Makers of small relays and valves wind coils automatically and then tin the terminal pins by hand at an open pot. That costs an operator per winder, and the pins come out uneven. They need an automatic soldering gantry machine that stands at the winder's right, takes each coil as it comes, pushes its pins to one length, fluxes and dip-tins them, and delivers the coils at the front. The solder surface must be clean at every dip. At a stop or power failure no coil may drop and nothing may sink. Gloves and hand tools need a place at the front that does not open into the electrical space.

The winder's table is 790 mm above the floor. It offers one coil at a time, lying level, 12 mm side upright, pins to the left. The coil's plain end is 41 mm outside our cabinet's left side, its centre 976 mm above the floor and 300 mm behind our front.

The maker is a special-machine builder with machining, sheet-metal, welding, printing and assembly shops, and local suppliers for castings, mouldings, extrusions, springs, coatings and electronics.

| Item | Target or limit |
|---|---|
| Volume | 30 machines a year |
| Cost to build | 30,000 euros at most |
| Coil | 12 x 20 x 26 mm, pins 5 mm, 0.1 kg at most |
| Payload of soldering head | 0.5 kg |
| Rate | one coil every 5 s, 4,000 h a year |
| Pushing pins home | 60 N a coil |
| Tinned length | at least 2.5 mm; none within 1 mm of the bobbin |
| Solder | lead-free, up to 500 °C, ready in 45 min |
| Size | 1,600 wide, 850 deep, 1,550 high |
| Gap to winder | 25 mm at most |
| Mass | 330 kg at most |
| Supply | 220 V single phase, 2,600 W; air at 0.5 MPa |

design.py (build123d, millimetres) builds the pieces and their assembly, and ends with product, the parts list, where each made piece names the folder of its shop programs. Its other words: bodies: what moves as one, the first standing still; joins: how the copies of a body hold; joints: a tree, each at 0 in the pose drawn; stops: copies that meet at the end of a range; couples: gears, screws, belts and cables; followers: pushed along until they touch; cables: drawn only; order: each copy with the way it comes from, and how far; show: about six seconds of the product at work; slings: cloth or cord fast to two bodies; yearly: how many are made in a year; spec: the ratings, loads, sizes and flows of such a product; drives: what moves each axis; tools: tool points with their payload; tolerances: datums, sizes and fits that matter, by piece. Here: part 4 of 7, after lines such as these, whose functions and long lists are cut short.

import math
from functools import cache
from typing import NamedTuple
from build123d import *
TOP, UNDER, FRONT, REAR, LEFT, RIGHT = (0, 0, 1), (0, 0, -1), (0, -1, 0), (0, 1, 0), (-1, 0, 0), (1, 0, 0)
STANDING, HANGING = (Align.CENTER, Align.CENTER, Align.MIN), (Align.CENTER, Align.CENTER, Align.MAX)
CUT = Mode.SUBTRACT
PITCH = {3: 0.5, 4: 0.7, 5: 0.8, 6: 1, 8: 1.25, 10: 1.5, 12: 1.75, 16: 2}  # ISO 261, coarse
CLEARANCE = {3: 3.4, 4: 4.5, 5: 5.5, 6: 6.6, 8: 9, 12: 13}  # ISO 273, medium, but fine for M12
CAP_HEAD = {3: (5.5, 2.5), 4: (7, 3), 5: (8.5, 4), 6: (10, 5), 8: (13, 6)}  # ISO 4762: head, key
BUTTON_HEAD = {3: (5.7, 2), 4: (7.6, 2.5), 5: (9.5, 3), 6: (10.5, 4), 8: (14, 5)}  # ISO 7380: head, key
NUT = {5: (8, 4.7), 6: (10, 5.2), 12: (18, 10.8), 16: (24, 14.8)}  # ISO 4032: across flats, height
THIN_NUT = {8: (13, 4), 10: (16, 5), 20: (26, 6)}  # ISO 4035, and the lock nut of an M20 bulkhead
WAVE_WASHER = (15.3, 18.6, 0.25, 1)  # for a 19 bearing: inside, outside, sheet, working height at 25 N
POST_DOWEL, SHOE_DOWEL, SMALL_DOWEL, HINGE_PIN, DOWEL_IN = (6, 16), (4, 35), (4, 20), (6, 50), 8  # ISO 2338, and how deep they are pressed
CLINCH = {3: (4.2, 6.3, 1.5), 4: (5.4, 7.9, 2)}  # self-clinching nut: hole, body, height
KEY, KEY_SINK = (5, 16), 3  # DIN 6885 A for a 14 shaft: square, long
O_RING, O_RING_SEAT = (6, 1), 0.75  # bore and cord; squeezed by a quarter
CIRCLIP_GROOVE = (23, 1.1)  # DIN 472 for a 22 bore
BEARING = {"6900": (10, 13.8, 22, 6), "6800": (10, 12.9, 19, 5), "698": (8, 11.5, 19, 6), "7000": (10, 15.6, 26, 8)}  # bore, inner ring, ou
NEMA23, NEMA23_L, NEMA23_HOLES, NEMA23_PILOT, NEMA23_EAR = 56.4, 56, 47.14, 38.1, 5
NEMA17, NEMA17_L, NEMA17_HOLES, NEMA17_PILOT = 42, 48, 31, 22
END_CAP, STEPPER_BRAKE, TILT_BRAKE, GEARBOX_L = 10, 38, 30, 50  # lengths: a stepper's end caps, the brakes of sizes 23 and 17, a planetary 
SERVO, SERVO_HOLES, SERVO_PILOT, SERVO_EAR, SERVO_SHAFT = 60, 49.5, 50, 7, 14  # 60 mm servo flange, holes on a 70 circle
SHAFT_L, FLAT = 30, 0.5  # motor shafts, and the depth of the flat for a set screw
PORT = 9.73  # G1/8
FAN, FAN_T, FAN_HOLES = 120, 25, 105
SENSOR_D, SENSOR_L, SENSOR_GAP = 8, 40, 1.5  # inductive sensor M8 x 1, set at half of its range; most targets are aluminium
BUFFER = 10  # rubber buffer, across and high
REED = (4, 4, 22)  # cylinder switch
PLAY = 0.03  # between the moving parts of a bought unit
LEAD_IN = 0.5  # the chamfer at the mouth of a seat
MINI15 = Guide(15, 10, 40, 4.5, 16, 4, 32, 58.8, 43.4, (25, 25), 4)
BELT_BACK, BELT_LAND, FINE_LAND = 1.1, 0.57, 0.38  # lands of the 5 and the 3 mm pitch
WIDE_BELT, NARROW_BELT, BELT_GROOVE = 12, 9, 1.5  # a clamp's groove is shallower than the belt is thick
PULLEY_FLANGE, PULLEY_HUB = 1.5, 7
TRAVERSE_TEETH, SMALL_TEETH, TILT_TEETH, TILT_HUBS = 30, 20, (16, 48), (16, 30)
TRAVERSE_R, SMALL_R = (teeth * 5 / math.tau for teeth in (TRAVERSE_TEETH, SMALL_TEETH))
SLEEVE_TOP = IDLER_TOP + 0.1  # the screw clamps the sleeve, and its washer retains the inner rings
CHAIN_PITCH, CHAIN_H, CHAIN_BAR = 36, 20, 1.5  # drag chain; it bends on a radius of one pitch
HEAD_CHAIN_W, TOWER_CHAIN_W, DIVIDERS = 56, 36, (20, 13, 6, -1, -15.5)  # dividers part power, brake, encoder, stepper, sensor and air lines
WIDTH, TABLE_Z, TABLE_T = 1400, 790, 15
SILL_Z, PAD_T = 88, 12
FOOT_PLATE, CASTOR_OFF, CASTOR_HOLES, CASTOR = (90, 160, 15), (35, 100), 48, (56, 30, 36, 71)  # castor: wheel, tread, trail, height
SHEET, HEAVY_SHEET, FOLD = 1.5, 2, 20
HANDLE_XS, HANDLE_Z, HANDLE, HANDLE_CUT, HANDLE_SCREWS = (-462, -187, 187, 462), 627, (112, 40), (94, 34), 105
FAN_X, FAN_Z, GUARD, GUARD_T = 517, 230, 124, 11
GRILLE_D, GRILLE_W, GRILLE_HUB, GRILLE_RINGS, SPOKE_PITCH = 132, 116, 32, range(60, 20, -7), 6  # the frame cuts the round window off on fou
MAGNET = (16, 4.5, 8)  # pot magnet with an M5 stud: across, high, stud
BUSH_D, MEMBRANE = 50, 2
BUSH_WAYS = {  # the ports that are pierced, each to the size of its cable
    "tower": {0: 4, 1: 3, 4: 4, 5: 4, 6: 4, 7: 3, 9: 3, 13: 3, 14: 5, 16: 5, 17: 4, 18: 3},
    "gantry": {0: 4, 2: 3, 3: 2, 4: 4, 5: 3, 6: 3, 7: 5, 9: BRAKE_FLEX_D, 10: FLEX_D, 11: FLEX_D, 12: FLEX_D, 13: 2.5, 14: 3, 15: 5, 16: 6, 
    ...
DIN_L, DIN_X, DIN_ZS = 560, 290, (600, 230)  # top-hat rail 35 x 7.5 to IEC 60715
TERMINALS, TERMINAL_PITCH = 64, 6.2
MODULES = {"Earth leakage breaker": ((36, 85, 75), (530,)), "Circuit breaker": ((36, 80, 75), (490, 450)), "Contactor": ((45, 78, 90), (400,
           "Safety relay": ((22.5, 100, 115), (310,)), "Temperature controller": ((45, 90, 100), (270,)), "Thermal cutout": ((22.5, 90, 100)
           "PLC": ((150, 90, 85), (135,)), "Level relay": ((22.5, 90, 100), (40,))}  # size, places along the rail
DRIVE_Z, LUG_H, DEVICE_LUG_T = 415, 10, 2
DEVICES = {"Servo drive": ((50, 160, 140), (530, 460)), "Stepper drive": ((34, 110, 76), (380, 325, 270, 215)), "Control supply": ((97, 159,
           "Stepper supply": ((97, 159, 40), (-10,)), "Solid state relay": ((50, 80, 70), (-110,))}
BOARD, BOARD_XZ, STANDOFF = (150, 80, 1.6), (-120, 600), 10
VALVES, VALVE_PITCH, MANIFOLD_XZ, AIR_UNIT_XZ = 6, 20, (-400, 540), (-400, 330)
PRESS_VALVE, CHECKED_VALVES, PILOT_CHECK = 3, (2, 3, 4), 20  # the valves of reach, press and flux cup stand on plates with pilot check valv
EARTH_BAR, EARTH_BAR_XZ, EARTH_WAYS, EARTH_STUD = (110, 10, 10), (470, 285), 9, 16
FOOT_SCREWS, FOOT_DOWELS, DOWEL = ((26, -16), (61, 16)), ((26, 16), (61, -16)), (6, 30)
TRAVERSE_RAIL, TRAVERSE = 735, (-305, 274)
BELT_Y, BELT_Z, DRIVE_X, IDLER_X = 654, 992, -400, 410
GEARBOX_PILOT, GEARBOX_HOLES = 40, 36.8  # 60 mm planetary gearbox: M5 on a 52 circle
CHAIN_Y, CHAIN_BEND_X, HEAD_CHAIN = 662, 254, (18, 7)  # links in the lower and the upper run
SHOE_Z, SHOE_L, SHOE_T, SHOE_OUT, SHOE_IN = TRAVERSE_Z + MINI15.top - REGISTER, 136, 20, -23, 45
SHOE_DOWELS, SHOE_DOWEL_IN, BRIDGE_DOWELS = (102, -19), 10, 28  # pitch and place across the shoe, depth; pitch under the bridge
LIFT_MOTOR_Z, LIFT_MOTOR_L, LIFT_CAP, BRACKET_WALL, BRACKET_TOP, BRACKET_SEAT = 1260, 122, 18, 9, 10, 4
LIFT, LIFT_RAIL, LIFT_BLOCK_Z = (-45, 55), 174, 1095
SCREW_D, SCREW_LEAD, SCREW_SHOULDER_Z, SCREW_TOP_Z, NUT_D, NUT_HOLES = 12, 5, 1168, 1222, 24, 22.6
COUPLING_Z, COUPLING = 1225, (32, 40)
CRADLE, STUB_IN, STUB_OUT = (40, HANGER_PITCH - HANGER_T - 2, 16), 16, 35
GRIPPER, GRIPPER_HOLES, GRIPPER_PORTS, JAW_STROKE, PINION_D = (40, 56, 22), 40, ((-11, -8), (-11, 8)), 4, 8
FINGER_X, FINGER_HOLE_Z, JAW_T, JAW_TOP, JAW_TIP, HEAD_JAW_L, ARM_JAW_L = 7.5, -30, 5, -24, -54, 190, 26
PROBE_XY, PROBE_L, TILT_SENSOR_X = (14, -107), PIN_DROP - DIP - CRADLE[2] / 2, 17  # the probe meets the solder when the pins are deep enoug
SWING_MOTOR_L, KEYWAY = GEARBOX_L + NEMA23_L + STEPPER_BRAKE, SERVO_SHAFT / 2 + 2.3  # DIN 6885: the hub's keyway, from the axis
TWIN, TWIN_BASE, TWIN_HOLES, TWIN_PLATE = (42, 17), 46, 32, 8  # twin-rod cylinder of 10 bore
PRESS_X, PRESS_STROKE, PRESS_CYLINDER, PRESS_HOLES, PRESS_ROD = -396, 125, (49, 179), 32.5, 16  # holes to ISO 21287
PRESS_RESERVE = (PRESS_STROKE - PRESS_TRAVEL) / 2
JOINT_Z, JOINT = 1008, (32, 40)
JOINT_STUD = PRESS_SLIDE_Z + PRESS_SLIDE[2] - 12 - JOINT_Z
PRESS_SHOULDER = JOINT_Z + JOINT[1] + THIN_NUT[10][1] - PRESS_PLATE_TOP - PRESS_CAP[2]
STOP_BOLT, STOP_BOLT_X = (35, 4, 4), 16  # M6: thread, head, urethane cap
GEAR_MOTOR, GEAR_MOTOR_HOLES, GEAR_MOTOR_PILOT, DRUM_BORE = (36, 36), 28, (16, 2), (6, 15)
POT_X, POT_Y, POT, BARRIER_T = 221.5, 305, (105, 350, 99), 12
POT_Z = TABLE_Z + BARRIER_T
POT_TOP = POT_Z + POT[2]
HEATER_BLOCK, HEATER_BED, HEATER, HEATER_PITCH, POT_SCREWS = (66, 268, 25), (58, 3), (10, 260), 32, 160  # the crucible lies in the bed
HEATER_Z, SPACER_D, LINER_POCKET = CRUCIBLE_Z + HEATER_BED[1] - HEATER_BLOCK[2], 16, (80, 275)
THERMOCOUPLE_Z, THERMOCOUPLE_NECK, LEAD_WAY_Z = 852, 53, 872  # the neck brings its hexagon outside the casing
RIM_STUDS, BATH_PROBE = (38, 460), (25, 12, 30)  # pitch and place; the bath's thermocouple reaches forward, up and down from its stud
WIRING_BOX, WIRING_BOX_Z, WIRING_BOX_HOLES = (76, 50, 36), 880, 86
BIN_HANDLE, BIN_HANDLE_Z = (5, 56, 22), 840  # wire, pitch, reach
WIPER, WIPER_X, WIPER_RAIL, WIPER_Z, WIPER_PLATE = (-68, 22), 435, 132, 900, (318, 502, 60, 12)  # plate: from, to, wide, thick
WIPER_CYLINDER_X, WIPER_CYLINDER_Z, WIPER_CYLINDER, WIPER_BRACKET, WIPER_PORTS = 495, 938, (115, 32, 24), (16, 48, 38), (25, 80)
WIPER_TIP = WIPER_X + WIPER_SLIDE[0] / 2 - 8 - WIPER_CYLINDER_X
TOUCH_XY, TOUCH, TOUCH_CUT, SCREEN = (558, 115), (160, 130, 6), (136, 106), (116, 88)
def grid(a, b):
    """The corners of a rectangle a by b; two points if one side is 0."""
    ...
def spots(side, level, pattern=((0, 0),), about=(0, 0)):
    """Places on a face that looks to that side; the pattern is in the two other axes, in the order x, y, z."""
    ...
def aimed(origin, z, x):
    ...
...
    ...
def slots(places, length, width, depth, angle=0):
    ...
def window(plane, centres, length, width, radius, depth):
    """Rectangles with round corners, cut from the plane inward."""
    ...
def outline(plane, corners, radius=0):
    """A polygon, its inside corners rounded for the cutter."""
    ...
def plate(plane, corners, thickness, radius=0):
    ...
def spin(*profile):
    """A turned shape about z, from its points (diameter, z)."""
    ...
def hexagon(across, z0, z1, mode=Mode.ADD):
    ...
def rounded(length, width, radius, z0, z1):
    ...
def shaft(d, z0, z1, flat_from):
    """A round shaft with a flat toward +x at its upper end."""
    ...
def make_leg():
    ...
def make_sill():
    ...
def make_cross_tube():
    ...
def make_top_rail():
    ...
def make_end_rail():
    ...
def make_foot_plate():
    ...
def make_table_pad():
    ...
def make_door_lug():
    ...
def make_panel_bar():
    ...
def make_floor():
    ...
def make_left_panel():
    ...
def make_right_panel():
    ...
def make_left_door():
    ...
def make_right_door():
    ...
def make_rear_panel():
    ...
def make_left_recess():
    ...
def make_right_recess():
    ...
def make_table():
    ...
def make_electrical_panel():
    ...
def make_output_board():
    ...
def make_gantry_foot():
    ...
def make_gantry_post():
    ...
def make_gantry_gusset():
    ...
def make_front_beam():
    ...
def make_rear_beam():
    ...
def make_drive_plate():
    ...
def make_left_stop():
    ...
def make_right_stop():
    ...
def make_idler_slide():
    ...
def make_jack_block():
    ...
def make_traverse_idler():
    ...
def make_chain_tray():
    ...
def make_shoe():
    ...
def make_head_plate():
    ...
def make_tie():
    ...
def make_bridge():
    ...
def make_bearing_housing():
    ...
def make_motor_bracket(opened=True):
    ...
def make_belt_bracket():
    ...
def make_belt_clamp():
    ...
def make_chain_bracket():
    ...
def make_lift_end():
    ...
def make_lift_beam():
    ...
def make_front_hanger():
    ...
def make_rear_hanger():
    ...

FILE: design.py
# ---------------------------------------------------------------- bought pieces: fasteners, bearings, guides

@cache
def make_screw(head, m, length):
    (cap, cap_key), (button, button_key) = CAP_HEAD[m], BUTTON_HEAD.get(m, (0, 0))
    key, crown = {
        "Cap": (cap_key, ((m, 0), (cap, 0), (cap, 0.9 * m), (0.9 * cap, m))),
        "Button": (button_key, ((m, 0), (button, 0), (button, 0.08 * m), (0.85 * button, 0.3 * m), (0.5 * button, 0.55 * m))),
        "Countersunk": (button_key, ((m, -0.62 * m), (2.24 * m, 0))),
        "Set": (m / 2, ((m, 0),)),
    }[head]
    top = crown[-1][1]
    with BuildPart() as screw:
        spin((0, -length), (m - PITCH[m], -length), (m, PITCH[m] / 2 - length), *crown, (0, top))
        hexagon(key, top - 0.45 * m, top, CUT)
    return screw.part


@cache
def make_nut(m, across, height):
    with BuildPart() as nut:
        hexagon(across, 0, height)
        disc(m, 0, height, CUT)
    return nut.part


@cache
def make_clinch_nut(m):
    shank, across, height = CLINCH[m]
    with BuildPart() as nut:
        spin((m, -0.9), (shank, -0.9), (shank, 0), (across, 0), (across, height), (m, height))
    return nut.part


def make_bearing_nut():
    with BuildPart() as nut:  # its nose bears on the inner ring alone
        hexagon(16, 1, 8)
        disc(15, 0, 1)
        disc(BEARING["7000"][0], 0, 8, CUT)
    return nut.part


@cache
def make_key():
    with BuildPart() as key:
        with BuildSketch():
            SlotOverall(KEY[1], KEY[0])
        extrude(amount=KEY[0])
    return key.part


@cache
def make_o_ring():
    with BuildPart() as ring:
        Torus(sum(O_RING) / 2, O_RING[1] / 2)
    return ring.part


@cache
def make_ring(inside, outside, height):
    with BuildPart() as ring:
        spin((inside, 0), (outside, 0), (outside, height), (inside, height))
    return ring.part


@cache
def make_inner_ring(name):
    inside, land, _, width = BEARING[name]
    with BuildPart() as ring:
        spin((inside + 0.6, 0), (land, 0), (land, width), (inside + 0.6, width), (inside, width - 0.3), (inside, 0.3))
    return ring.part


@cache
def make_outer_ring(name):
    _, land, outside, width = BEARING[name]
    with BuildPart() as ring:
        spin((land + 2 * PLAY, 0), (outside - 0.6, 0), (outside, 0.3), (outside, width - 0.3), (outside - 0.6, width), (land + 2 * PLAY, width))
    return ring.part


@cache
def make_stud(length):
    with BuildPart() as stud:
        disc(12, -length, 0)
        chamfer(stud.edges().filter_by(GeomType.CIRCLE), 0.6)
    return stud.part


@cache
def make_pin(d, length):
    with BuildPart() as pin:
        disc(d, 0, length)
        chamfer(pin.edges().filter_by(GeomType.CIRCLE), d / 10)
    return pin.part


@cache
def make_weld_pin():
    with BuildPart() as pin:  # a door hangs on two
        spin((0, 0), (6.5, 0), (6.5, 0.8), (5, 0.8), (5, 7.4), (3.8, 8), (0, 8))
    return pin.part


@cache
def make_wave_washer():
    inside, outside, t, height = WAVE_WASHER
    turns, wave = [math.radians(10 * k) for k in range(36)], (height - t) / 2
    rims = [Edge.make_spline([(d / 2 * math.cos(a), d / 2 * math.sin(a), wave + wave * math.cos(3 * a)) for a in turns], periodic=True) for d in (inside, outside)]
    with BuildPart() as washer:
        extrude(Face.make_surface_from_curves(*rims), amount=t, dir=TOP)
    return washer.part


def make_stop_bolt():
    thread, head, cap = STOP_BOLT
    with BuildPart() as bolt:
        disc(6, -thread, 0)
        hexagon(NUT[6][0], 0, head)
        disc(NUT[6][0] - 1, head, head + cap)
    return bolt.part


@cache
def make_door_magnet():
    across, height, stud = MAGNET
    with BuildPart() as magnet:  # keeps a rear panel upright while its screws are out
        disc(across, 0, height)
        disc(5, -stud, 0)
    return magnet.part


def make_circlip():
    groove = CIRCLIP_GROOVE[0]
    with BuildPart() as clip:
        disc(groove, 0, 1)
        with Locations((0, -0.5, 0)):
            Cylinder(groove / 2 - 2, 1, align=STANDING, mode=CUT)
        block(-2.5, 2.5, -groove, 0, 0, 1, CUT)
    return clip.part


@cache
def make_buffer():
    with BuildPart() as buffer:
        spin((0, -7), (4, -7), (4, 0), (BUFFER, 0), (BUFFER, BUFFER - 0.5), (BUFFER - 1, BUFFER), (0, BUFFER))
    return buffer.part


def rail_section(guide, length, play, mode):
    w, h = guide.width / 2 + play, guide.height + play
    half = ((w, 0), (w, 0.5 * guide.height + play), (w - 1, 0.6 * guide.height + play), (w - 1, 0.7 * guide.height - play), (w, 0.8 * guide.height - play), (w, h))
    extrude(outline(Plane.YZ, half + tuple((-y, z) for y, z in half[::-1])), length / 2, both=True, mode=mode)


@cache
def make_rail(guide, length):
    with BuildPart() as rail:
        rail_section(guide, length, 0, Mode.ADD)
        bore(rail_holes(guide, length), 3.5, guide.height)
        bore(rail_holes(guide, length), 6, guide.sink)
    return rail.part


@cache
def make_guide_block(guide):
    with BuildPart() as steel:
        block(-guide.steel_l / 2, guide.steel_l / 2, -guide.block_w / 2, guide.block_w / 2, guide.gap, guide.top)
        rail_section(guide, guide.block_l, PLAY, CUT)
        bore(spots(TOP, guide.top, grid(*guide.holes)), 3, guide.deep)
    return steel.part


@cache
def make_block_ends(guide, start, end):
    """The end caps of a block, or the seals on them."""
    with BuildPart() as ends:
        for side in (-1, 1):
            block(side * start / 2, side * end / 2, 0.3 - guide.block_w / 2, guide.block_w / 2 - 0.3, guide.gap, guide.top - 0.5)
        rail_section(guide, guide.block_l, PLAY, CUT)
    return ends.part


def make_block_caps(guide):
    return make_block_ends(guide, guide.steel_l, guide.block_l - 4)


def make_block_seals(guide):
    return make_block_ends(guide, guide.block_l - 4, guide.block_l)


# ---------------------------------------------------------------- bought pieces: drives

def motor_case(size, length, holes, ear, pilot, shaft_d):
    """A square motor below its flange, with channels for the screws at its corners."""
    with BuildPart(mode=Mode.PRIVATE) as body:
        Box(size, size, length, align=HANGING)
        chamfer(body.edges().filter_by(Axis.Z), 3)
    add(body.part)
    disc(pilot, 0, 1.6)
    disc(shaft_d + 2 * PLAY, -length, 1.6, CUT)
    if ear:
        corners = [(1.1 * x, 1.1 * y) for x, y in grid(holes, holes)]
        window(Plane.XY.offset(-ear), corners, 10 + 0.1 * holes, 10 + 0.1 * holes, 5, length)
        bore(spots(TOP, 0, grid(holes, holes)), 5.2, ear)


def seams(size, *levels):
    """Fine grooves round a square motor, where its parts meet."""
    with BuildSketch(*[Plane.XY.offset(z) for z in levels]) as rings:
        Rectangle(size + 2, size + 2)
        Rectangle(size - 1, size - 1, mode=CUT)
    extrude(rings.sketch, -0.6, mode=CUT)


def tie_screws(level, pitch):
    """The sunk heads of the four screws in a motor's rear cap."""
    places = spots(UNDER, level, grid(pitch, pitch))
    bore(places, 7, 2.5)
    boss(sunk(places, 2.5), CAP_HEAD[3][0], 2)


@cache
def make_stepper():
    with BuildPart() as motor:
        motor_case(NEMA23, NEMA23_L, NEMA23_HOLES, NEMA23_EAR, NEMA23_PILOT, 8)
        seams(NEMA23, -END_CAP, END_CAP + 3 - NEMA23_L)
        tie_screws(-NEMA23_L, 28)
        block(-8, 8, NEMA23 / 2, NEMA23 / 2 + 5, 2 - NEMA23_L, 12 - NEMA23_L)  # lead outlet
    return motor.part


def gearbox(depth):
    """A planetary gearbox below its flange, with the bore for so much of its shaft."""
    disc(SERVO, -GEARBOX_L, 0)
    disc(GEARBOX_PILOT, 0, 3)
    disc(SERVO_SHAFT + 2 * PLAY, -depth, 3, CUT)
    bore(spots(TOP, 0, grid(GEARBOX_HOLES, GEARBOX_HOLES)), 5, 10)


def make_swing_motor():
    brake = STEPPER_BRAKE - SWING_MOTOR_L
    with BuildPart() as motor:  # gearbox, stepper and brake
        block(-NEMA23 / 2, NEMA23 / 2, -NEMA23 / 2, NEMA23 / 2, -SWING_MOTOR_L, -GEARBOX_L)
        chamfer(motor.edges().filter_by(Axis.Z), 4)
        seams(NEMA23, -GEARBOX_L - END_CAP, brake + END_CAP + 3, brake)
        tie_screws(-SWING_MOTOR_L, 40)
        bore(spots(UNDER, -SWING_MOTOR_L), 10, 3)
        block(-8, 8, NEMA23 / 2, NEMA23 / 2 + 5, brake + 2, brake + 12)  # lead outlet
        gearbox(GEARBOX_L)
    return motor.part


@cache
def make_motor_shaft(d, inside, outside=SHAFT_L):
    with BuildPart() as rotor:
        shaft(d, -inside, outside, 3)
    return rotor.part


def gearbox_shaft(place, key, length):
    with BuildPart() as output:
        shaft(SERVO_SHAFT, -GEARBOX_L, length, 3)
        slots(seen(place, sunk([key], -KEY_SINK)), KEY[1], KEY[0], KEY_SINK)
    return output.part


def make_traverse_shaft():
    return gearbox_shaft(GEARBOX_AT, KEY_AT, SHAFT_L + 5)


def make_swing_shaft():
    return gearbox_shaft(SWING_SHAFT_AT, SWING_KEY_AT, SHAFT_L)


def make_tilt_motor():
    with BuildPart() as motor:
        motor_case(NEMA17, NEMA17_L + TILT_BRAKE, NEMA17_HOLES, 0, NEMA17_PILOT, 5)
        seams(NEMA17, -END_CAP, END_CAP - NEMA17_L, -NEMA17_L)
        bore(spots(TOP, 0, grid(NEMA17_HOLES, NEMA17_HOLES)), 3, 4.5)
    return motor.part


def make_lift_servo():
    with BuildPart() as motor:
        motor_case(SERVO, LIFT_MOTOR_L - LIFT_CAP, SERVO_HOLES, SERVO_EAR, SERVO_PILOT, SERVO_SHAFT)
        seams(SERVO, -SERVO_EAR - 12, -68)
        block(-SERVO / 2 - 12, -SERVO / 2, -12, 12, -60, -35)  # power and brake plug
    return motor.part


def make_encoder_cap():
    with BuildPart() as cap:
        rounded(SERVO, SERVO, 3, -LIFT_MOTOR_L, LIFT_CAP - LIFT_MOTOR_L)
        window(Plane.XY.offset(LIFT_CAP - LIFT_MOTOR_L), [(1.1 * x, 1.1 * y) for x, y in grid(SERVO_HOLES, SERVO_HOLES)], 15, 15, 5, LIFT_CAP)
    return cap.part


def make_traverse_servo():
    with BuildPart() as motor:
        rounded(SERVO, SERVO, 8, -158, -GEARBOX_L)
        gearbox(GEARBOX_L)
    return motor.part


def make_gear_motor():
    with BuildPart() as motor:
        disc(GEAR_MOTOR[0], -GEAR_MOTOR[1], 0)
        disc(GEAR_MOTOR_PILOT[0], 0, GEAR_MOTOR_PILOT[1])
        chamfer(motor.edges().group_by(Axis.Z)[-1], LEAD_IN)
        disc(6 + 2 * PLAY, -20, GEAR_MOTOR_PILOT[1], CUT)
        bore(spots(TOP, 0, grid(0, GEAR_MOTOR_HOLES)), 3, 6)
    return motor.part


def make_coupling():
    d, length = COUPLING
    with BuildPart() as coupling:  # two hubs and a pack of discs
        spin((8, -length / 2), (d, -length / 2), (d, -5), (d - 6, -5), (d - 6, -2), (d, -2), (d, 2), (d - 6, 2), (d - 6, 5), (d, 5), (d, length / 2),
             (SERVO_SHAFT, length / 2), (SERVO_SHAFT, 0), (8, 0))
        takes(COUPLING_AT, "coupling, screw", "coupling, motor", through=d / 2)
    return coupling.part


def make_ball_screw():
    end, top = SHOE_Z + 1 - SCREW_SHOULDER_Z, SCREW_TOP_Z - SCREW_SHOULDER_Z
    with BuildPart() as screw:
        disc(BEARING["698"][0], end - 9, end)
        disc(SCREW_D, end, 0)
        disc(BEARING["7000"][0], 0, HOUSING_TOP + 9)
        disc(8, HOUSING_TOP + 9, top)
        block(-4, 4, -4, FLAT - 4, top - 16, top, CUT)
    return screw.part


def make_ball_nut():
    with BuildPart() as nut:
        spin((SCREW_D + 2 * PLAY, -30), (NUT_D, -30), (NUT_D, 0), (40, 0), (40, 10), (SCREW_D + 2 * PLAY, 10))
        passes(NUT_AT, "ball nut")
    return nut.part


@cache
def make_pulley(teeth, pitch, belt, hub, shaft_d, keyed=False):
    radius, half = teeth * pitch / math.tau, belt / 2 + 1
    rim, flange = radius - (BELT_LAND if pitch == 5 else FINE_LAND), round(2 * radius + 4)
    with BuildPart() as pulley:
        with BuildSketch() as toothed:
            Circle(rim)
            with PolarLocations(rim - 0.12 * pitch, teeth):
                Circle(0.31 * pitch, mode=CUT)
        extrude(toothed.sketch, half, both=True)
        disc(flange, half, half + PULLEY_FLANGE)
        disc(flange, -half - PULLEY_FLANGE, -half)
        disc(hub, -half - PULLEY_FLANGE - PULLEY_HUB, -half)
        disc(shaft_d, -20, 20, CUT)
        if keyed:
            block(KEY_SINK - KEY[0] - 0.3 - shaft_d / 2, 0, -KEY[0] / 2, KEY[0] / 2, -20, 20, CUT)
        bore([hub_screw(Pos(), belt, hub)], 4, hub / 2)
    return pulley.part


def make_belt(radii, centres, width, inward=BELT_LAND, outward=BELT_BACK):
    """An endless belt round a wheel at the origin and one on the x axis."""
    lean = math.asin((radii[0] - radii[1]) / centres)
    with BuildPart() as belt:
        with BuildSketch() as loop:
            for offset, mode in ((outward, Mode.ADD), (-inward, CUT)):
                near, far = (radius + offset for radius in radii)
                a, b = ((x + r * math.sin(lean), r * math.cos(lean)) for x, r in ((0, near), (centres, far)))
                with BuildLine():
                    ThreePointArc(a, (-near, 0), (a[0], -a[1]))
                    Line((a[0], -a[1]), (b[0], -b[1]))
                    ThreePointArc((b[0], -b[1]), (centres + far, 0), b)
                    Line(b, a)
                make_face(mode=mode)
        extrude(loop.sketch, width / 2, both=True)
    return belt.part


def make_drag_chain(links, width, dividers=()):
    """Lower run, a bend of three links at +x, upper run; each end link has a floor to screw down."""
    bend = [Vector(CHAIN_PITCH, 0).rotate(Axis.Z, angle) for angle in (-90, -30, 30, 90)]
    pivots = [bend[0] - (k * CHAIN_PITCH, 0) for k in range(links[0], 0, -1)] + bend + [bend[-1] - (k * CHAIN_PITCH, 0) for k in range(1, links[1] + 1)]
    middles = [aimed(((a.X + b.X) / 2, 0, (a.Y + b.Y) / 2), (a.Y - b.Y, 0, b.X - a.X), (b.X - a.X, 0, b.Y - a.Y)) for a, b in zip(pivots, pivots[1:])]
    with BuildPart() as chain:
        with BuildSketch(Plane.XZ.offset(width / 2), Plane.XZ.offset(1.2 - width / 2)) as cheeks:
            for a, b in zip(pivots, pivots[1:]):
                with Locations((a + b) / 2):
                    SlotCenterToCenter(CHAIN_PITCH, CHAIN_H, rotation=math.degrees(math.atan2(b.Y - a.Y, b.X - a.X)))
            with Locations(*pivots):
                Circle(2, mode=CUT)
        extrude(cheeks.sketch, 1.2, dir=REAR)
        with Locations(*on(middles[1:-1], [Pos(0, 0, side * (CHAIN_H - CHAIN_BAR) / 2) for side in (-1, 1)])):
            Box(0.6 * CHAIN_PITCH, width, CHAIN_BAR)
        with Locations(*[Pos(end.position) * Pos(0, 0, (CHAIN_BAR - CHAIN_H) / 2) for end in (middles[0], middles[-1])]):
            Box(0.6 * CHAIN_PITCH, width, CHAIN_BAR)
        for y in dividers:
            with Locations(*on(middles[1:-1:2], [Pos(0, y, 0)])):
                Box(8, 1, CHAIN_H)
        bore(sum(chain_holes(links), []), CLEARANCE[4], CHAIN_BAR)
    return chain.part


# ---------------------------------------------------------------- bought pieces: air

@cache
def make_gripper():
    reach = FINGER_X + JAW_STROKE
    with BuildPart() as body:
        Box(*GRIPPER, align=HANGING)
        block(-reach, reach, -16, 16, -16, -8, CUT)
        block(-reach, reach, -13 - PLAY, 13 + PLAY, -GRIPPER[2], -16, CUT)
        disc(3 + 2 * PLAY, -8, -3, CUT)
        bore(spots(TOP, 0, grid(0, GRIPPER_HOLES)), 4, 10)
        bore(spots(TOP, 0, GRIPPER_PORTS), 3, 5)
        bore(spots(TOP, 0, GRIPPER_PORTS), O_RING[0] + 2 * O_RING[1], O_RING_SEAT)
        with Locations(GRIPPER_SWITCH):
            Box(*REED[:2], GRIPPER[0], mode=CUT)
    return body.part


@cache
def make_finger():
    with BuildPart() as finger:  # with its rack
        block(FINGER_X - 6, FINGER_X, -13, 13, FINGER_HOLE_Z - 6, -17)
        block(FINGER_X - 6, FINGER_X, PINION_D / 2 + PLAY, 13, -17, -12)
        block(-FINGER_X - JAW_STROKE, FINGER_X, PINION_D / 2 + PLAY, 16 - PLAY, PLAY - 16, -8 - PLAY)
        takes(FINGER_AT[0], "head jaw", through=6)
    return finger.part


def make_pinion():
    with BuildPart() as pinion:
        disc(PINION_D, -16, -8 - PLAY)
        disc(3, -8 - PLAY, -3 - PLAY)
    return pinion.part


def make_twin_cylinder(stroke):
    length = TWIN_BASE + stroke
    with BuildPart() as body:
        Box(*TWIN, length, align=STANDING)
        bore(spots(TOP, length, grid(16, 0)), 6 + 2 * PLAY, length - 8)
        bore(spots(TOP, 18 + stroke, grid(16, 0)), 10 + 2 * PLAY, 10 + stroke)
        bore(spots(UNDER, 0, grid(TWIN_HOLES, 0)), 4, 6)
        bore(spots(REAR, TWIN[1] / 2, grid(TWIN_HOLES, 0), (0, length - 10)), CLEARANCE[4], TWIN[1])
        bore(twin_ports(stroke), 5, 5)
        with Locations(*twin_switches(stroke)):
            Box(*REED[:2], 2 * length, mode=CUT)
    return body.part


def make_twin_rods(stroke):
    length = TWIN_BASE + stroke
    with BuildPart() as rods:
        block(-TWIN[0] / 2, TWIN[0] / 2, 0.5 - TWIN[1] / 2, TWIN[1] / 2 - 0.5, length + 2, length + TWIN_PLATE)
        boss(spots(TOP, 8, grid(16, 0)), 6, length - 6)
        boss(spots(TOP, 8, grid(16, 0)), 10, 10)
        bore(spots(TOP, length + TWIN_PLATE, grid(TWIN_HOLES, 0)), 4, TWIN_PLATE - 2)
    return rods.part


def make_press_cylinder():
    size, length = PRESS_CYLINDER
    with BuildPart() as barrel:
        rounded(size, size, 5, 0, length)
        with Locations(*on([Rot(0, 0, 0), Rot(0, 0, 180)], spots(TOP, 0, grid(22, 0), (0, size / 2)))):
            Box(5, 4, length, align=STANDING, mode=CUT)
        with Locations(*PRESS_SWITCHES):
            Box(*REED[:2], 2 * length, mode=CUT)
        disc(PRESS_ROD + 2 * PLAY, 0, 20, CUT)
        disc(32 + 2 * PLAY, 20, 34 + PRESS_STROKE, CUT)
        bore(spots(UNDER, 0, grid(PRESS_HOLES, PRESS_HOLES)) + spots(TOP, length, grid(PRESS_HOLES, PRESS_HOLES)), 6, 14)
        bore(PRESS_PORTS, PORT, 7)
    return barrel.part


def make_press_rod():
    piston = 20 + PRESS_RESERVE
    with BuildPart() as rod:
        spin((0, PRESS_SHOULDER - 19), (10, PRESS_SHOULDER - 19), (10, PRESS_SHOULDER), (PRESS_ROD, PRESS_SHOULDER), (PRESS_ROD, piston), (32, piston), (32, piston + 14), (0, piston + 14))
    return rod.part


def make_floating_joint():
    d, height = JOINT
    with BuildPart() as joint:
        spin((0, 0), (d - 10, 0), (d, 6), (d, height - 14), (d - 10, height - 8), (d - 10, height), (10, height), (10, height - 16), (0, height - 16))
    return joint.part


def make_joint_stud():
    with BuildPart() as stud:
        disc(10, JOINT_STUD, -26)
        hexagon(16, -26, -12)
        disc(14, -12, 0)
    return stud.part


def make_wiper_cylinder():
    with BuildPart() as body:
        Box(*WIPER_CYLINDER, align=(Align.MIN, Align.CENTER, Align.CENTER))
        chamfer(body.edges().filter_by(Axis.X), 1.5)
        bore(spots(LEFT, 0), 6 + 2 * PLAY, 10)
        bore(spots(LEFT, 10), 16 + 2 * PLAY, 10 + WIPER[1] - WIPER[0])
        bore(spots(LEFT, 0, grid(21, 0)), 4, 10)
        bore(WIPER_PORT_SPOTS, 5, 5)
        with Locations(*WIPER_SWITCHES):
            Box(*REED, mode=CUT)
    return body.part


def make_wiper_piston():
    with BuildPart() as rod:
        boss(spots(RIGHT, WIPER_TIP), 5, 16)
        boss(spots(RIGHT, WIPER_TIP + 16), 6, -WIPER[0] - WIPER_TIP)
        boss(spots(RIGHT, 10 - WIPER[0]), 16, 10)
    return rod.part


@cache
def make_speed_controller(thread, d):
    """An elbow with a needle valve: the stud points down, the tube leaves toward +x."""
    with BuildPart() as valve:
        spin((0, -0.4 * d), (thread, -0.4 * d), (thread, 0), (d, 0), (d, 1.4 * d), (0.35 * d, 1.4 * d), (0.35 * d, 2 * d), (0.6 * d, 2 * d), (0.6 * d, 2.3 * d), (0, 2.3 * d))
        boss(spots(RIGHT, 0, about=(0, 0.75 * d)), 0.9 * d, 1.6 * d)
        bore(spots(RIGHT, 1.6 * d, about=(0, 0.75 * d)), 4 if thread == 5 else 6, d)
    return valve.part


def make_push_in_fitting():
    with BuildPart() as fitting:
        spin((2.5, -3.6), (5, -3.6), (5, 0), (9, 0), (9, 14), (4, 14), (4, 2), (2.5, 2))
    return fitting.part


@cache
def make_reed_switch():
    with BuildPart() as switch:
        Box(*REED)
    return switch.part


def make_valve_manifold():
    half = VALVES * VALVE_PITCH / 2 + 10
    with BuildPart() as manifold:
        block(-half - LUG_H, half + LUG_H, -DEVICE_LUG_T, 0, -15, 15)
        block(-half, half, -25, 0, -30, 30)
        with Locations(*[((k - (VALVES - 1) / 2) * VALVE_PITCH, -40, 0) for k in range(VALVES)]):
            Box(VALVE_PITCH - 2, 30, 100)
        with Locations(*[((k - (VALVES - 1) / 2) * VALVE_PITCH, -55 - PILOT_CHECK / 2, 0) for k in CHECKED_VALVES]):
            Box(VALVE_PITCH - 2, PILOT_CHECK, 100)
        for k in CHECKED_VALVES:  # hand bleeds for the trapped air
            boss(spots(FRONT, -55 - PILOT_CHECK, grid(0, 60), ((k - (VALVES - 1) / 2) * VALVE_PITCH, 0)), 5, 3)
        bore(MANIFOLD_HOLES, CLEARANCE[4], DEVICE_LUG_T)
        bore([CHECK_VALVE_SPOT], 5, 5)  # feeds the gallery of the two gripper valves
    return manifold.part


def make_check_valve():
    with BuildPart() as valve:
        spin((2.5, -3.6), (5, -3.6), (5, 0), (9, 0), (9, 28), (4, 28), (4, 16), (2.5, 16))
    return valve.part


def make_air_unit():
    with BuildPart() as unit:  # shut-off valve, filter and regulator with gauge, take-off, and soft-start dump valve
        block(-70, 70, -DEVICE_LUG_T, 0, -15, 15)
        block(-58, 58, -50, 0, -20, 20)
        boss(spots(UNDER, -20, about=(-30, -28)), 36, 75)
        boss(spots(TOP, 20, grid(60, 0), (0, -28)), 32, 45)
        boss(spots(FRONT, -50, about=(-30, 0)), 38, 20)
        bore(AIR_UNIT_HOLES, CLEARANCE[4], DEVICE_LUG_T)
    return unit.part


# ---------------------------------------------------------------- bought pieces: sensors, pot, cabinet, controls

@cache
def make_sensor():
    with BuildPart() as sensor:
        disc(SENSOR_D, 0, SENSOR_L)
    return sensor.part


def make_level_probe():
    with BuildPart() as probe:
        spin((0, -CRADLE[2]), (6, -CRADLE[2]), (6, 0), (10, 0), (10, 8), (5.5, 8), (5.5, PROBE_L - 2), (2, PROBE_L), (0, PROBE_L))
    return probe.part


def make_block_thermocouple():
    with BuildPart() as probe:
        disc(6, -10, 0)
        disc(7, 0, THERMOCOUPLE_NECK)
        hexagon(NUT[6][0], THERMOCOUPLE_NECK, THERMOCOUPLE_NECK + 6)
        disc(4, THERMOCOUPLE_NECK + 6, THERMOCOUPLE_NECK + 16)
    return probe.part


def make_bath_thermocouple():
    reach, height, depth = BATH_PROBE
    with BuildPart() as probe:  # a lug for the stud, a head, and a sheath that is bent down into the bath
        block(-6, 6, -15, 7, 0, HEAVY_SHEET)
        block(-4, 4, -15, -8, 0, height + 4)
        disc(CLEARANCE[5], 0, HEAVY_SHEET, CUT)
        with BuildLine(Plane.YZ) as path:
            FilletPolyline((-12, height), (-reach, height), (-reach, -depth), radius=6)
        with BuildSketch(Plane.XZ.offset(12)) as sheath:
            with Locations((0, height)):
                Circle(2)
        sweep(sheath.sketch, path.line)
    return probe.part


def make_rim_stud():
    with BuildPart() as stud:
        disc(5, 0, 10)
    return stud.part


@cache
def make_bin_handle():
    wire, pitch, reach = BIN_HANDLE
    with BuildPart() as handle:
        with BuildLine(Plane.YZ) as path:
            FilletPolyline((0, -pitch / 2), (-reach, -pitch / 2), (-reach, pitch / 2), (0, pitch / 2), radius=1.5 * wire)
        with BuildSketch(Plane.XZ) as rod:
            with Locations((0, -pitch / 2)):
                Circle(wire / 2)
        sweep(rod.sketch, path.line)
    return handle.part


def make_heater():
    with BuildPart() as cartridge:  # square, to lie flat in its groove
        Box(HEATER[0], HEATER[0], HEATER[1], align=STANDING)
        chamfer(cartridge.edges().filter_by(Axis.Z), 0.5)
    return cartridge.part


def make_liner():
    height = POT[2] - HEAVY_SHEET
    with BuildPart() as liner:
        Box(POT[0] - 2 * HEAVY_SHEET, POT[1] - 2 * HEAVY_SHEET, height, align=STANDING)
        chamfer(liner.edges().filter_by(Axis.X).group_by(Axis.Z)[0], 3)
        window(Plane.XY.offset(height), [(0, 0)], *LINER_POCKET, 1, POT_TOP - HEATER_Z + 1)
        bore(spots(TOP, height, grid(0, POT_SCREWS)), SPACER_D + 1, height)
        block(-WIRING_BOX_HOLES / 2 - 5, WIRING_BOX_HOLES / 2 + 5, POT[1] / 2 - 8, POT[1] / 2, 0, 86, CUT)  # passes the nuts of the wiring box
        block(-22, 22, 0, POT[1] / 2, HEATER_Z - 1 - POT_Z - HEAVY_SHEET, height, CUT)  # way for the leads and the thermocouple
    return liner.part


def make_wiring_box():
    width, depth, height = WIRING_BOX
    with BuildPart() as box:
        block(-WIRING_BOX_HOLES / 2 - 5, WIRING_BOX_HOLES / 2 + 5, 0, DEVICE_LUG_T, -8, 8)
        block(-width / 2, width / 2, 0, depth, -height / 2, height / 2)
        block(2 - width / 2, width / 2 - 2, 0, depth / 2, 2 - height / 2, height / 2 - 2, CUT)
        passes(WIRING_BOX_AT, "wiring box")
    return box.part


def make_lead_bush():
    with BuildPart() as bush:  # cemented into the pot's casing
        spin((6, -6), (9.9, -6), (9.9, 0), (14, 0), (14, 3), (6, 3))
    return bush.part


def make_flux_pump():
    with BuildPart() as pump:
        block(-8, 8, -39, 39, 0, DEVICE_LUG_T)
        rounded(30, 54, 5, 0, 45)
        bore(PUMP_HOLES, CLEARANCE[4], DEVICE_LUG_T)
    return pump.part


def make_hose_barb():
    with BuildPart() as barb:
        spin((2, -10), (5, -10), (5, 0), (8, 0), (8, 3), (2.8, 3), (2.8, 8), (3.4, 8), (2.4, 11), (2, 11))
    return barb.part


def make_leveller_pad():
    with BuildPart() as pad_:
        spin((0, 0), (80, 0), (82, 2), (82, 14), (76, 17), (72, 27), (44, 38), (0, 38))
    return pad_.part


def make_leveller_stud():
    with BuildPart() as stud:
        hexagon(NUT[16][0], 38, 50)
        disc(16, 50, SILL_Z + 15)
    return stud.part


def make_castor_fork():
    d, width, trail, height = CASTOR
    with BuildPart() as fork:
        plate(Plane.XZ, ((-26, -8), (-20, -32), (0, d / 2 - height - 9), (trail + 7, d / 2 - height - 9), (trail + 9, -30), (20, -8)), width + 7)
        block(-26, trail + 10, -width / 2 - 1, width / 2 + 1, -height, -11, CUT)
        rounded(60, 60, 5, -2, 0)
        disc(46, -8, -2)
        boss(spots(REAR, -width / 2 - 9, about=(trail, d / 2 - height)), 8, width + 18)
        bore(spots(TOP, 0, grid(CASTOR_HOLES, CASTOR_HOLES)), CLEARANCE[6], 2)
    return fork.part


def make_castor_wheel():
    d, width, trail, height = CASTOR
    with BuildPart() as wheel:
        boss(spots(REAR, -width / 2, about=(trail, d / 2 - height)), d, width)
        fillet(wheel.edges().filter_by(GeomType.CIRCLE), 3)
        bore(spots(REAR, width / 2, about=(trail, d / 2 - height)), 8 + 2 * PLAY, width)
    return wheel.part


def make_handle_shell():
    half, tall = HANDLE_CUT[1] / 2 - 0.2, HANDLE[1] / 2 - 0.5
    section = ((-3, tall), (0, tall), (0, half), (15, half), (15, -half), (0, -half), (0, -tall), (-3, -tall), (-3, 2 - half), (13, 2 - half), (13, half - 2), (-1, half - 2), (-1, 5), (-3, 5))
    with BuildPart() as shell:
        plate(Plane.YZ, section, HANDLE_CUT[0] - 4)
    return shell.part


def make_handle_end():
    inner, half = HANDLE_CUT[0] / 2 - 2, HANDLE_CUT[1] / 2 - 0.2
    with BuildPart() as end:
        block(inner, HANDLE[0] / 2, -6, 0, -HANDLE[1] / 2, HANDLE[1] / 2)
        chamfer(end.edges().group_by(Axis.Y)[0], 1)
        block(inner, inner + 1.5, 0, 15, -half, half)
        bore(spots(REAR, 0, about=(HANDLE_SCREWS / 2, 0)), 3, 5.3)
    return end.part


def grille_window(height, mode=Mode.ADD):
    with BuildSketch() as window:
        Circle(GRILLE_D / 2)
        Rectangle(GRILLE_W, GRILLE_W, mode=Mode.INTERSECT)
    extrude(window.sketch, height, mode=mode)


def make_fan_guard():
    with BuildPart() as guard:
        rounded(GUARD, GUARD, 7, 0, GUARD_T)
        grille_window(GUARD_T, CUT)
        with BuildSketch(Plane.XY.offset(GUARD_T - 2.5)) as grille:
            for radius in GRILLE_RINGS:
                Circle(radius + 1)
                Circle(radius - 1, mode=CUT)
            Circle(GRILLE_HUB / 2)
            with PolarLocations(SPOKE_PITCH / 2, 8):
                Rectangle(2, GRILLE_D + 2)
            Rectangle(GRILLE_W + 2, GRILLE_W + 2, mode=Mode.INTERSECT)
        extrude(grille.sketch, 2.5)
        bore(spots(UNDER, 0, grid(FAN_HOLES, FAN_HOLES)), 4, GUARD_T - 1)
    return guard.part


def make_filter_mat():
    with BuildPart() as mat:
        grille_window(5)
    return mat.part


def make_plug(width, thickness, length):
    with BuildPart() as plug:  # both halves, mated
        Box(width - 2, thickness - 2, length)
        Box(width, thickness, length / 2, align=STANDING)
        block(-2, 2, -thickness / 2 - 2, 0, -length / 4, length / 4)  # latch
    return plug.part


def make_fan_frame():
    with BuildPart() as frame:
        rounded(FAN, FAN, 6, 0, FAN_T)
        disc(FAN - 4, 0, FAN_T, CUT)
        with Locations(*[Pos(0, 0, FAN_T) * Rot(0, 0, angle) for angle in (0, 90)]):
            Box(FAN - 2, 5, 3, align=HANGING)
        disc(42, FAN_T - 3, FAN_T)
        disc(10, 4, FAN_T)
        passes(FAN_AT, "fan")
    return frame.part


def make_fan_impeller():
    with BuildPart() as impeller:
        disc(42, 2, FAN_T - 4)
        with Locations(*[Rot(0, 0, 360 * k / 7) * Pos(36, 0, 11.5) * Rot(35, 0, 0) for k in range(7)]):
            Box(38, 24, 1.2)
        disc(10 + 2 * PLAY, 4, FAN_T, CUT)
    return impeller.part


def make_cable_bush(name):
    with BuildPart() as bush:  # a membrane closes the hole and seals on each cable
        spin((BUSH_D - 4, -TABLE_T), (BUSH_D, -TABLE_T), (BUSH_D, 0), (BUSH_D + 6, 0), (BUSH_D + 6, MEMBRANE), (0, MEMBRANE), (0, 0), (BUSH_D - 4, 0))
        for number, d in BUSH_WAYS[name].items():
            bore(spots(TOP, MEMBRANE, about=port(number)), d, MEMBRANE)
    return bush.part


def make_top_hat_rail():
    half = ((0, 13.5), (-6.5, 13.5), (-6.5, 17.5), (-7.5, 17.5), (-7.5, 12.5), (-1, 12.5))
    with BuildPart() as rail:
        plate(Plane.YZ, half + tuple((y, -z) for y, z in half[::-1]), DIN_L)
        passes(DIN_AT[0], "top-hat rails")
    return rail.part

def module_case(width, height, depth):
    """A case that clips on the top-hat rail, stepped back at its terminals."""
    block(-width / 2, width / 2, -0.7 * depth, -5, -height / 2, height / 2)
    block(-width / 2, width / 2, -depth, -5, -height / 4, height / 4)
    block(-width / 2, width / 2, -7.5, -6.5, -17.5, 17.5, CUT)
    block(-width / 2, width / 2, -6.5, -5, -17, 16.5, CUT)
    block(-width / 2, width / 2, -22, -5, -20.5, -19, CUT)  # frees the catch
    block(-width / 2, width / 2, -22, -7.5, -17.5, -16.5, CUT)


def make_module(name):
    with BuildPart() as module:
        module_case(*MODULES[name][0])
    return module.part


def make_terminal_strip():
    with BuildPart() as strip:
        module_case(TERMINALS * TERMINAL_PITCH, 56, 48)
        with Locations(*[((k - TERMINALS / 2) * TERMINAL_PITCH, -48, 0) for k in range(4, TERMINALS, 4)]):
            Box(1, 40, 56, mode=CUT)
    return strip.part


def make_device(name):
    width, height, depth = size = DEVICES[name][0]
    with BuildPart() as device:
        block(-width / 2, width / 2, -DEVICE_LUG_T, 0, -height / 2 - LUG_H, height / 2 + LUG_H)
        block(-width / 2, width / 2, -depth, 0, -height / 2, height / 2)
        block(-width / 2 + 4, -width / 2 + 16, -depth - 10, -depth, -0.35 * height, 0.35 * height)  # terminals
        bore(lug_holes(size), CLEARANCE[4], DEVICE_LUG_T)
    return device.part


def make_standoff():
    with BuildPart() as standoff:
        hexagon(5.5, 0, STANDOFF)
        disc(3, -6, 0)
        disc(3, STANDOFF - 6, STANDOFF, CUT)
    return standoff.part


def make_bulkhead(way):
    """A mains inlet, air coupling or signal socket with an M20 x 1.5 thread."""
    with BuildPart() as fitting:
        disc(20, -10, 0)
        hexagon(24, 0, 6)
        disc(22, 6, 24)
        disc(way, 8, 24, CUT)
    return fitting.part


def make_earth_bar():
    with BuildPart() as bar:
        Box(*EARTH_BAR, align=(Align.CENTER, Align.MAX, Align.CENTER))
        passes(EARTH_BAR_AT, "earth bar")
    return bar.part


@cache
def make_earth_stud():
    with BuildPart() as stud:  # with its ring terminal and nut
        disc(6, 0, EARTH_STUD)
        disc(12, 0, 3)
        hexagon(NUT[6][0], 3, 3 + NUT[6][1])
    return stud.part


@cache
def make_earth_screw():
    with BuildPart() as screw:  # with its ring terminal and toothed washer
        disc(6, -9, 0)
        disc(12, 0, 3)
        hexagon(NUT[6][0], 3, 7)
    return screw.part


def make_collar(d, height):
    """The body of a 22 mm control, in front of the panel and through it."""
    with BuildPart() as collar:
        spin((0, -12), (22, -12), (22, 0), (d, 0), (d, height), (0, height))
    return collar.part


def make_button_cap(d, z0, z1):
    with BuildPart() as cap:
        disc(d, z0, z1)
        fillet(cap.edges().group_by(Axis.Z)[-1], (z1 - z0) / 3)
    return cap.part


def make_switch_knob():
    with BuildPart() as knob:
        block(-5, 5, -20, 20, 8, 26)
        fillet(knob.edges().filter_by(Axis.Z), 4)
    return knob.part


@cache
def make_contact_block(size):
    with BuildPart() as contacts:  # with the ring that draws it against the panel
        disc(29, -SHEET - 8, -SHEET)
        block(-size / 2, size / 2, -19, 19, -47, -SHEET - 8)
        disc(22, -13, 0, CUT)
    return contacts.part


def make_touch_panel():
    with BuildPart() as panel:
        rounded(*TOUCH[:2], 4, 0, TOUCH[2])
        rounded(TOUCH_CUT[0] - 1, TOUCH_CUT[1] - 1, 2, -30, 0)
        block(-SCREEN[0] / 2, SCREEN[0] / 2, -SCREEN[1] / 2, SCREEN[1] / 2, TOUCH[2] - 1.5, TOUCH[2], CUT)
        bore(spots(UNDER, 0, TOUCH_HOLES), 3, TOUCH[2] - 0.7)
    return panel.part


def make_touch_screen():
    with BuildPart() as screen:
        block(-SCREEN[0] / 2, SCREEN[0] / 2, -SCREEN[1] / 2, SCREEN[1] / 2, TOUCH[2] - 1.5, TOUCH[2] - 0.5)
    return screen.part


# ---------------------------------------------------------------- assembly

WASHER_AT = sunk(IDLER_AT, -SLEEVE_TOP) + IDLER_BACK_AT
FIXED_BEARING_AT = on([BALL_SCREW_AT], [Pos(0, 0, 0), Pos(0, 0, BEARING["7000"][3])])
FLOATING_BEARING_AT = TIE_AT * Pos(0, 0, -BEARING["698"][3])
SMALL_BEARING_AT = TILT_BEARING_AT + DRUM_BEARING_AT
BULKHEADS_AT = [INLET_AT, AIR_INLET_AT, LINK_AT]
SMALL_DOWEL_AT = BRIDGE_DOWEL_AT + PRESS_DOWEL_AT

if __name__ == "__main__":
    assembly = Compound(children=[
        *[at * make_leg() for at in LEG_AT],  # Leg
        *[at * make_sill() for at in SILL_AT],  # Sill
        *[at * make_cross_tube() for at in CROSS_TUBE_AT],  # Cross tube
        *[at * make_top_rail() for at in TOP_RAIL_AT],  # Top rail
        *[at * make_end_rail() for at in END_RAIL_AT],  # End rail
        *[at * make_foot_plate() for at in FOOT_PLATE_AT],  # Foot plate
        *[at * make_table_pad() for at in PAD_AT],  # Table pad
        *[at * make_door_lug() for at in LUG_AT],  # Door lug
        *[at * make_panel_bar() for at in PANEL_BAR_AT],  # Panel bar
        *[at * make_weld_pin() for at in DOOR_PIN_AT],  # Door pin
        *[at * make_door_magnet() for at in MAGNET_AT],  # Door magnet
        FLOOR_AT * make_floor(),  # Floor-1
        SIDE_PANEL_AT[0] * make_left_panel(),  # Left panel-1
        SIDE_PANEL_AT[1] * make_right_panel(),  # Right panel-1
        *[at * make_rear_panel() for at in REAR_PANEL_AT],  # Rear panel
        DOOR_AT[0] * make_left_door(),  # Left door-1
        DOOR_AT[1] * make_right_door(),  # Right door-1
        RECESS_AT[0] * make_left_recess(),  # Left recess-1
        RECESS_AT[1] * make_right_recess(),  # Right recess-1
        TABLE_AT * make_table(),  # Table-1
        *[at * make_leveller_pad() for at in LEVELLER_AT],  # Levelling foot
        *[at * make_leveller_stud() for at in LEVELLER_AT],  # Levelling foot stud
        *[at * make_nut(16, *NUT[16]) for at in sunk(LEG_AT, FOOT_PLATE[2] + NUT[16][1])],  # Nut M16
        *[at * make_castor_fork() for at in CASTOR_AT],  # Castor fork
        *[at * make_castor_wheel() for at in CASTOR_AT],  # Castor wheel
        *[at * make_handle_shell() for at in HANDLE_AT],  # Handle
        *[at * make_handle_end() for at in on(HANDLE_AT, [Rot(0, 0, 0), Rot(0, 180, 0)])],  # Handle end
        GUARD_AT * make_fan_guard(),  # Fan guard-1
        GUARD_AT * make_filter_mat(),  # Filter mat-1
        FAN_AT * make_fan_frame(),  # Fan-1
        FAN_AT * make_fan_impeller(),  # Fan impeller-1
        BUSH_AT["tower"] * make_cable_bush("tower"),  # Tower bush-1
        BUSH_AT["gantry"] * make_cable_bush("gantry"),  # Gantry bush-1
        BUSH_AT["pot"] * make_cable_bush("pot"),  # Pot bush-1
        BUSH_AT["box"] * make_cable_bush("box"),  # Box bush-1
        BUSH_AT["wiper"] * make_cable_bush("wiper"),  # Wiper bush-1

        PANEL_AT * make_electrical_panel(),  # Electrical panel-1
        *[at * make_top_hat_rail() for at in DIN_AT],  # Top-hat rail
        *[at * make_module("Earth leakage breaker") for at in MODULE_AT["Earth leakage breaker"]],  # Earth leakage breaker
        *[at * make_module("Circuit breaker") for at in MODULE_AT["Circuit breaker"]],  # Circuit breaker
        *[at * make_module("Contactor") for at in MODULE_AT["Contactor"]],  # Contactor
        *[at * make_module("Safety relay") for at in MODULE_AT["Safety relay"]],  # Safety relay
        *[at * make_module("Temperature controller") for at in MODULE_AT["Temperature controller"]],  # Temperature controller
        *[at * make_module("Thermal cutout") for at in MODULE_AT["Thermal cutout"]],  # Thermal cutout
        *[at * make_module("PLC") for at in MODULE_AT["PLC"]],  # PLC
        *[at * make_module("Level relay") for at in MODULE_AT["Level relay"]],  # Level relay
        DIN_AT[1] * make_terminal_strip(),  # Terminal strip-1
        *[at * make_device("Servo drive") for at in DEVICE_AT["Servo drive"]],  # Servo drive
        *[at * make_device("Stepper drive") for at in DEVICE_AT["Stepper drive"]],  # Stepper drive
        *[at * make_device("Control supply") for at in DEVICE_AT["Control supply"]],  # Control supply
        *[at * make_device("Stepper supply") for at in DEVICE_AT["Stepper supply"]],  # Stepper supply
        *[at * make_device("Solid state relay") for at in DEVICE_AT["Solid state relay"]],  # Solid state relay
        *[at * make_standoff() for at in STANDOFF_AT],  # Standoff
        BOARD_AT * make_output_board(),  # Output board-1
        MANIFOLD_AT * make_valve_manifold(),  # Valve manifold-1
        MANIFOLD_AT * CHECK_VALVE_SPOT * make_check_valve(),  # Check valve-1
        AIR_UNIT_AT * make_air_unit(),  # Air unit-1
        SWITCH_AT * make_collar(48, 8),  # Main switch collar-1
        SWITCH_AT * make_switch_knob(),  # Main switch knob-1
        SWITCH_AT * make_contact_block(38),  # Main switch-1
        INLET_AT * make_bulkhead(16),  # Mains inlet-1
        EARTH_BAR_AT * make_earth_bar(),  # Earth bar-1
        *[at * make_earth_stud() for at in EARTH_AT],  # Earth stud
        TABLE_EARTH_AT * make_earth_screw(),  # Earth screw-1
        AIR_INLET_AT * make_bulkhead(8),  # Air inlet-1
        LINK_AT * make_bulkhead(12),  # Winder socket-1
        *[at * make_nut(20, *THIN_NUT[20]) for at in sunk(BULKHEADS_AT, SHEET + THIN_NUT[20][1])],  # Lock nut M20

        *[at * make_gantry_foot() for at in GANTRY_FOOT_AT],  # Gantry foot
        *[at * make_gantry_post() for at in POST_AT],  # Gantry post
        *[at * make_gantry_gusset() for at in GANTRY_GUSSET_AT],  # Gantry gusset
        *[at * make_pin(*DOWEL) for at in DOWEL_AT],  # Dowel
        *[at * make_pin(*POST_DOWEL) for at in sunk(POST_DOWEL_AT, DOWEL_IN)],  # Post dowel
        *[at * make_pin(*SHOE_DOWEL) for at in sunk(SHOE_DOWEL_AT, SHOE_DOWEL_IN)],  # Shoe dowel
        *[at * make_pin(*SMALL_DOWEL) for at in sunk(SMALL_DOWEL_AT, DOWEL_IN)],  # Small dowel
        BEAM_AT[0] * make_front_beam(),  # Front beam-1
        BEAM_AT[1] * make_rear_beam(),  # Rear beam-1
        *[at * make_rail(MINI15, TRAVERSE_RAIL) for at in TRAVERSE_RAIL_AT],  # Traverse rail
        *[at * make_left_stop() for at in LEFT_STOP_AT],  # Left stop
        *[at * make_right_stop() for at in RIGHT_STOP_AT],  # Right stop
        GEARBOX_AT * make_drive_plate(),  # Drive plate-1
        GEARBOX_AT * make_traverse_servo(),  # Traverse servo-1
        GEARBOX_AT * make_traverse_shaft(),  # Traverse servo shaft-1
        *[at * make_key() for at in (KEY_AT, SWING_KEY_AT)],  # Key
        TRAVERSE_PULLEY_AT * make_pulley(TRAVERSE_TEETH, 5, WIDE_BELT, 33, SERVO_SHAFT, keyed=True),  # Traverse pulley-1
        TRAVERSE_PULLEY_AT * make_belt((TRAVERSE_R, TRAVERSE_R), IDLER_X - DRIVE_X, WIDE_BELT),  # Traverse belt-1
        TRAVERSE_IDLER_AT * make_traverse_idler(),  # Traverse idler-1
        IDLER_SLIDE_AT * make_idler_slide(),  # Idler slide-1
        JACK_BLOCK_AT * make_jack_block(),  # Jack block-1
        TRAY_AT * make_chain_tray(),  # Chain tray-1
        HEAD_CHAIN_AT * make_drag_chain(HEAD_CHAIN, HEAD_CHAIN_W, DIVIDERS),  # Head drag chain-1

        *[at * make_shoe() for at in SHOE_AT],  # Shoe
        *[at * make_head_plate() for at in UPRIGHT_AT],  # Head plate
        TIE_AT * make_tie(),  # Tie-1
        BRIDGE_AT * make_bridge(),  # Bridge-1
        BALL_SCREW_AT * make_bearing_housing(),  # Bearing housing-1
        MOTOR_BRACKET_AT * make_motor_bracket(),  # Motor bracket-1
        BELT_BRACKET_AT * make_belt_bracket(),  # Belt bracket-1
        BELT_CLAMP_AT * make_belt_clamp(),  # Belt clamp-1
        CHAIN_BRACKET_AT * make_chain_bracket(),  # Chain bracket-1
        *[at * make_rail(MINI15, LIFT_RAIL) for at in LIFT_RAIL_AT],  # Lift rail
        LIFT_MOTOR_AT * make_lift_servo(),  # Lift servo-1
        LIFT_MOTOR_AT * make_encoder_cap(),  # Lift encoder-1
        LIFT_MOTOR_AT * make_motor_shaft(SERVO_SHAFT, LIFT_MOTOR_L - LIFT_CAP - 1),  # Lift servo shaft-1
        COUPLING_AT * make_coupling(),  # Coupling-1
        BALL_SCREW_AT * make_ball_screw(),  # Ball screw-1
        NUT_AT * make_ball_nut(),  # Ball nut-1
        BALL_SCREW_AT * Pos(0, 0, HOUSING_TOP) * make_bearing_nut(),  # Bearing nut-1
        *[at * make_inner_ring("7000") for at in FIXED_BEARING_AT],  # Bearing 7000 inner
        *[at * make_outer_ring("7000") for at in FIXED_BEARING_AT],  # Bearing 7000 outer
        FLOATING_BEARING_AT * make_inner_ring("698"),  # Bearing 698 inner-1
        FLOATING_BEARING_AT * make_outer_ring("698"),  # Bearing 698 outer-1
        *[at * make_lift_end() for at in LIFT_END_AT],  # Lift end
        LIFT_BEAM_AT * make_lift_beam(),  # Lift beam-1
        HANGER_AT[0] * make_front_hanger(),  # Front hanger-1
        HANGER_AT[1] * make_rear_hanger(),  # Rear hanger-1
        PROBE_AT * make_level_probe(),  # Level probe-1
        TILT_MOTOR_AT * make_tilt_motor(),  # Tilt motor-1
        TILT_MOTOR_AT * make_motor_shaft(5, NEMA17_L + TILT_BRAKE - 1),  # Tilt motor shaft-1
        TILT_PULLEY_AT[0] * make_pulley(TILT_TEETH[0], 3, NARROW_BELT, TILT_HUBS[0], 5),  # Tilt motor pulley-1
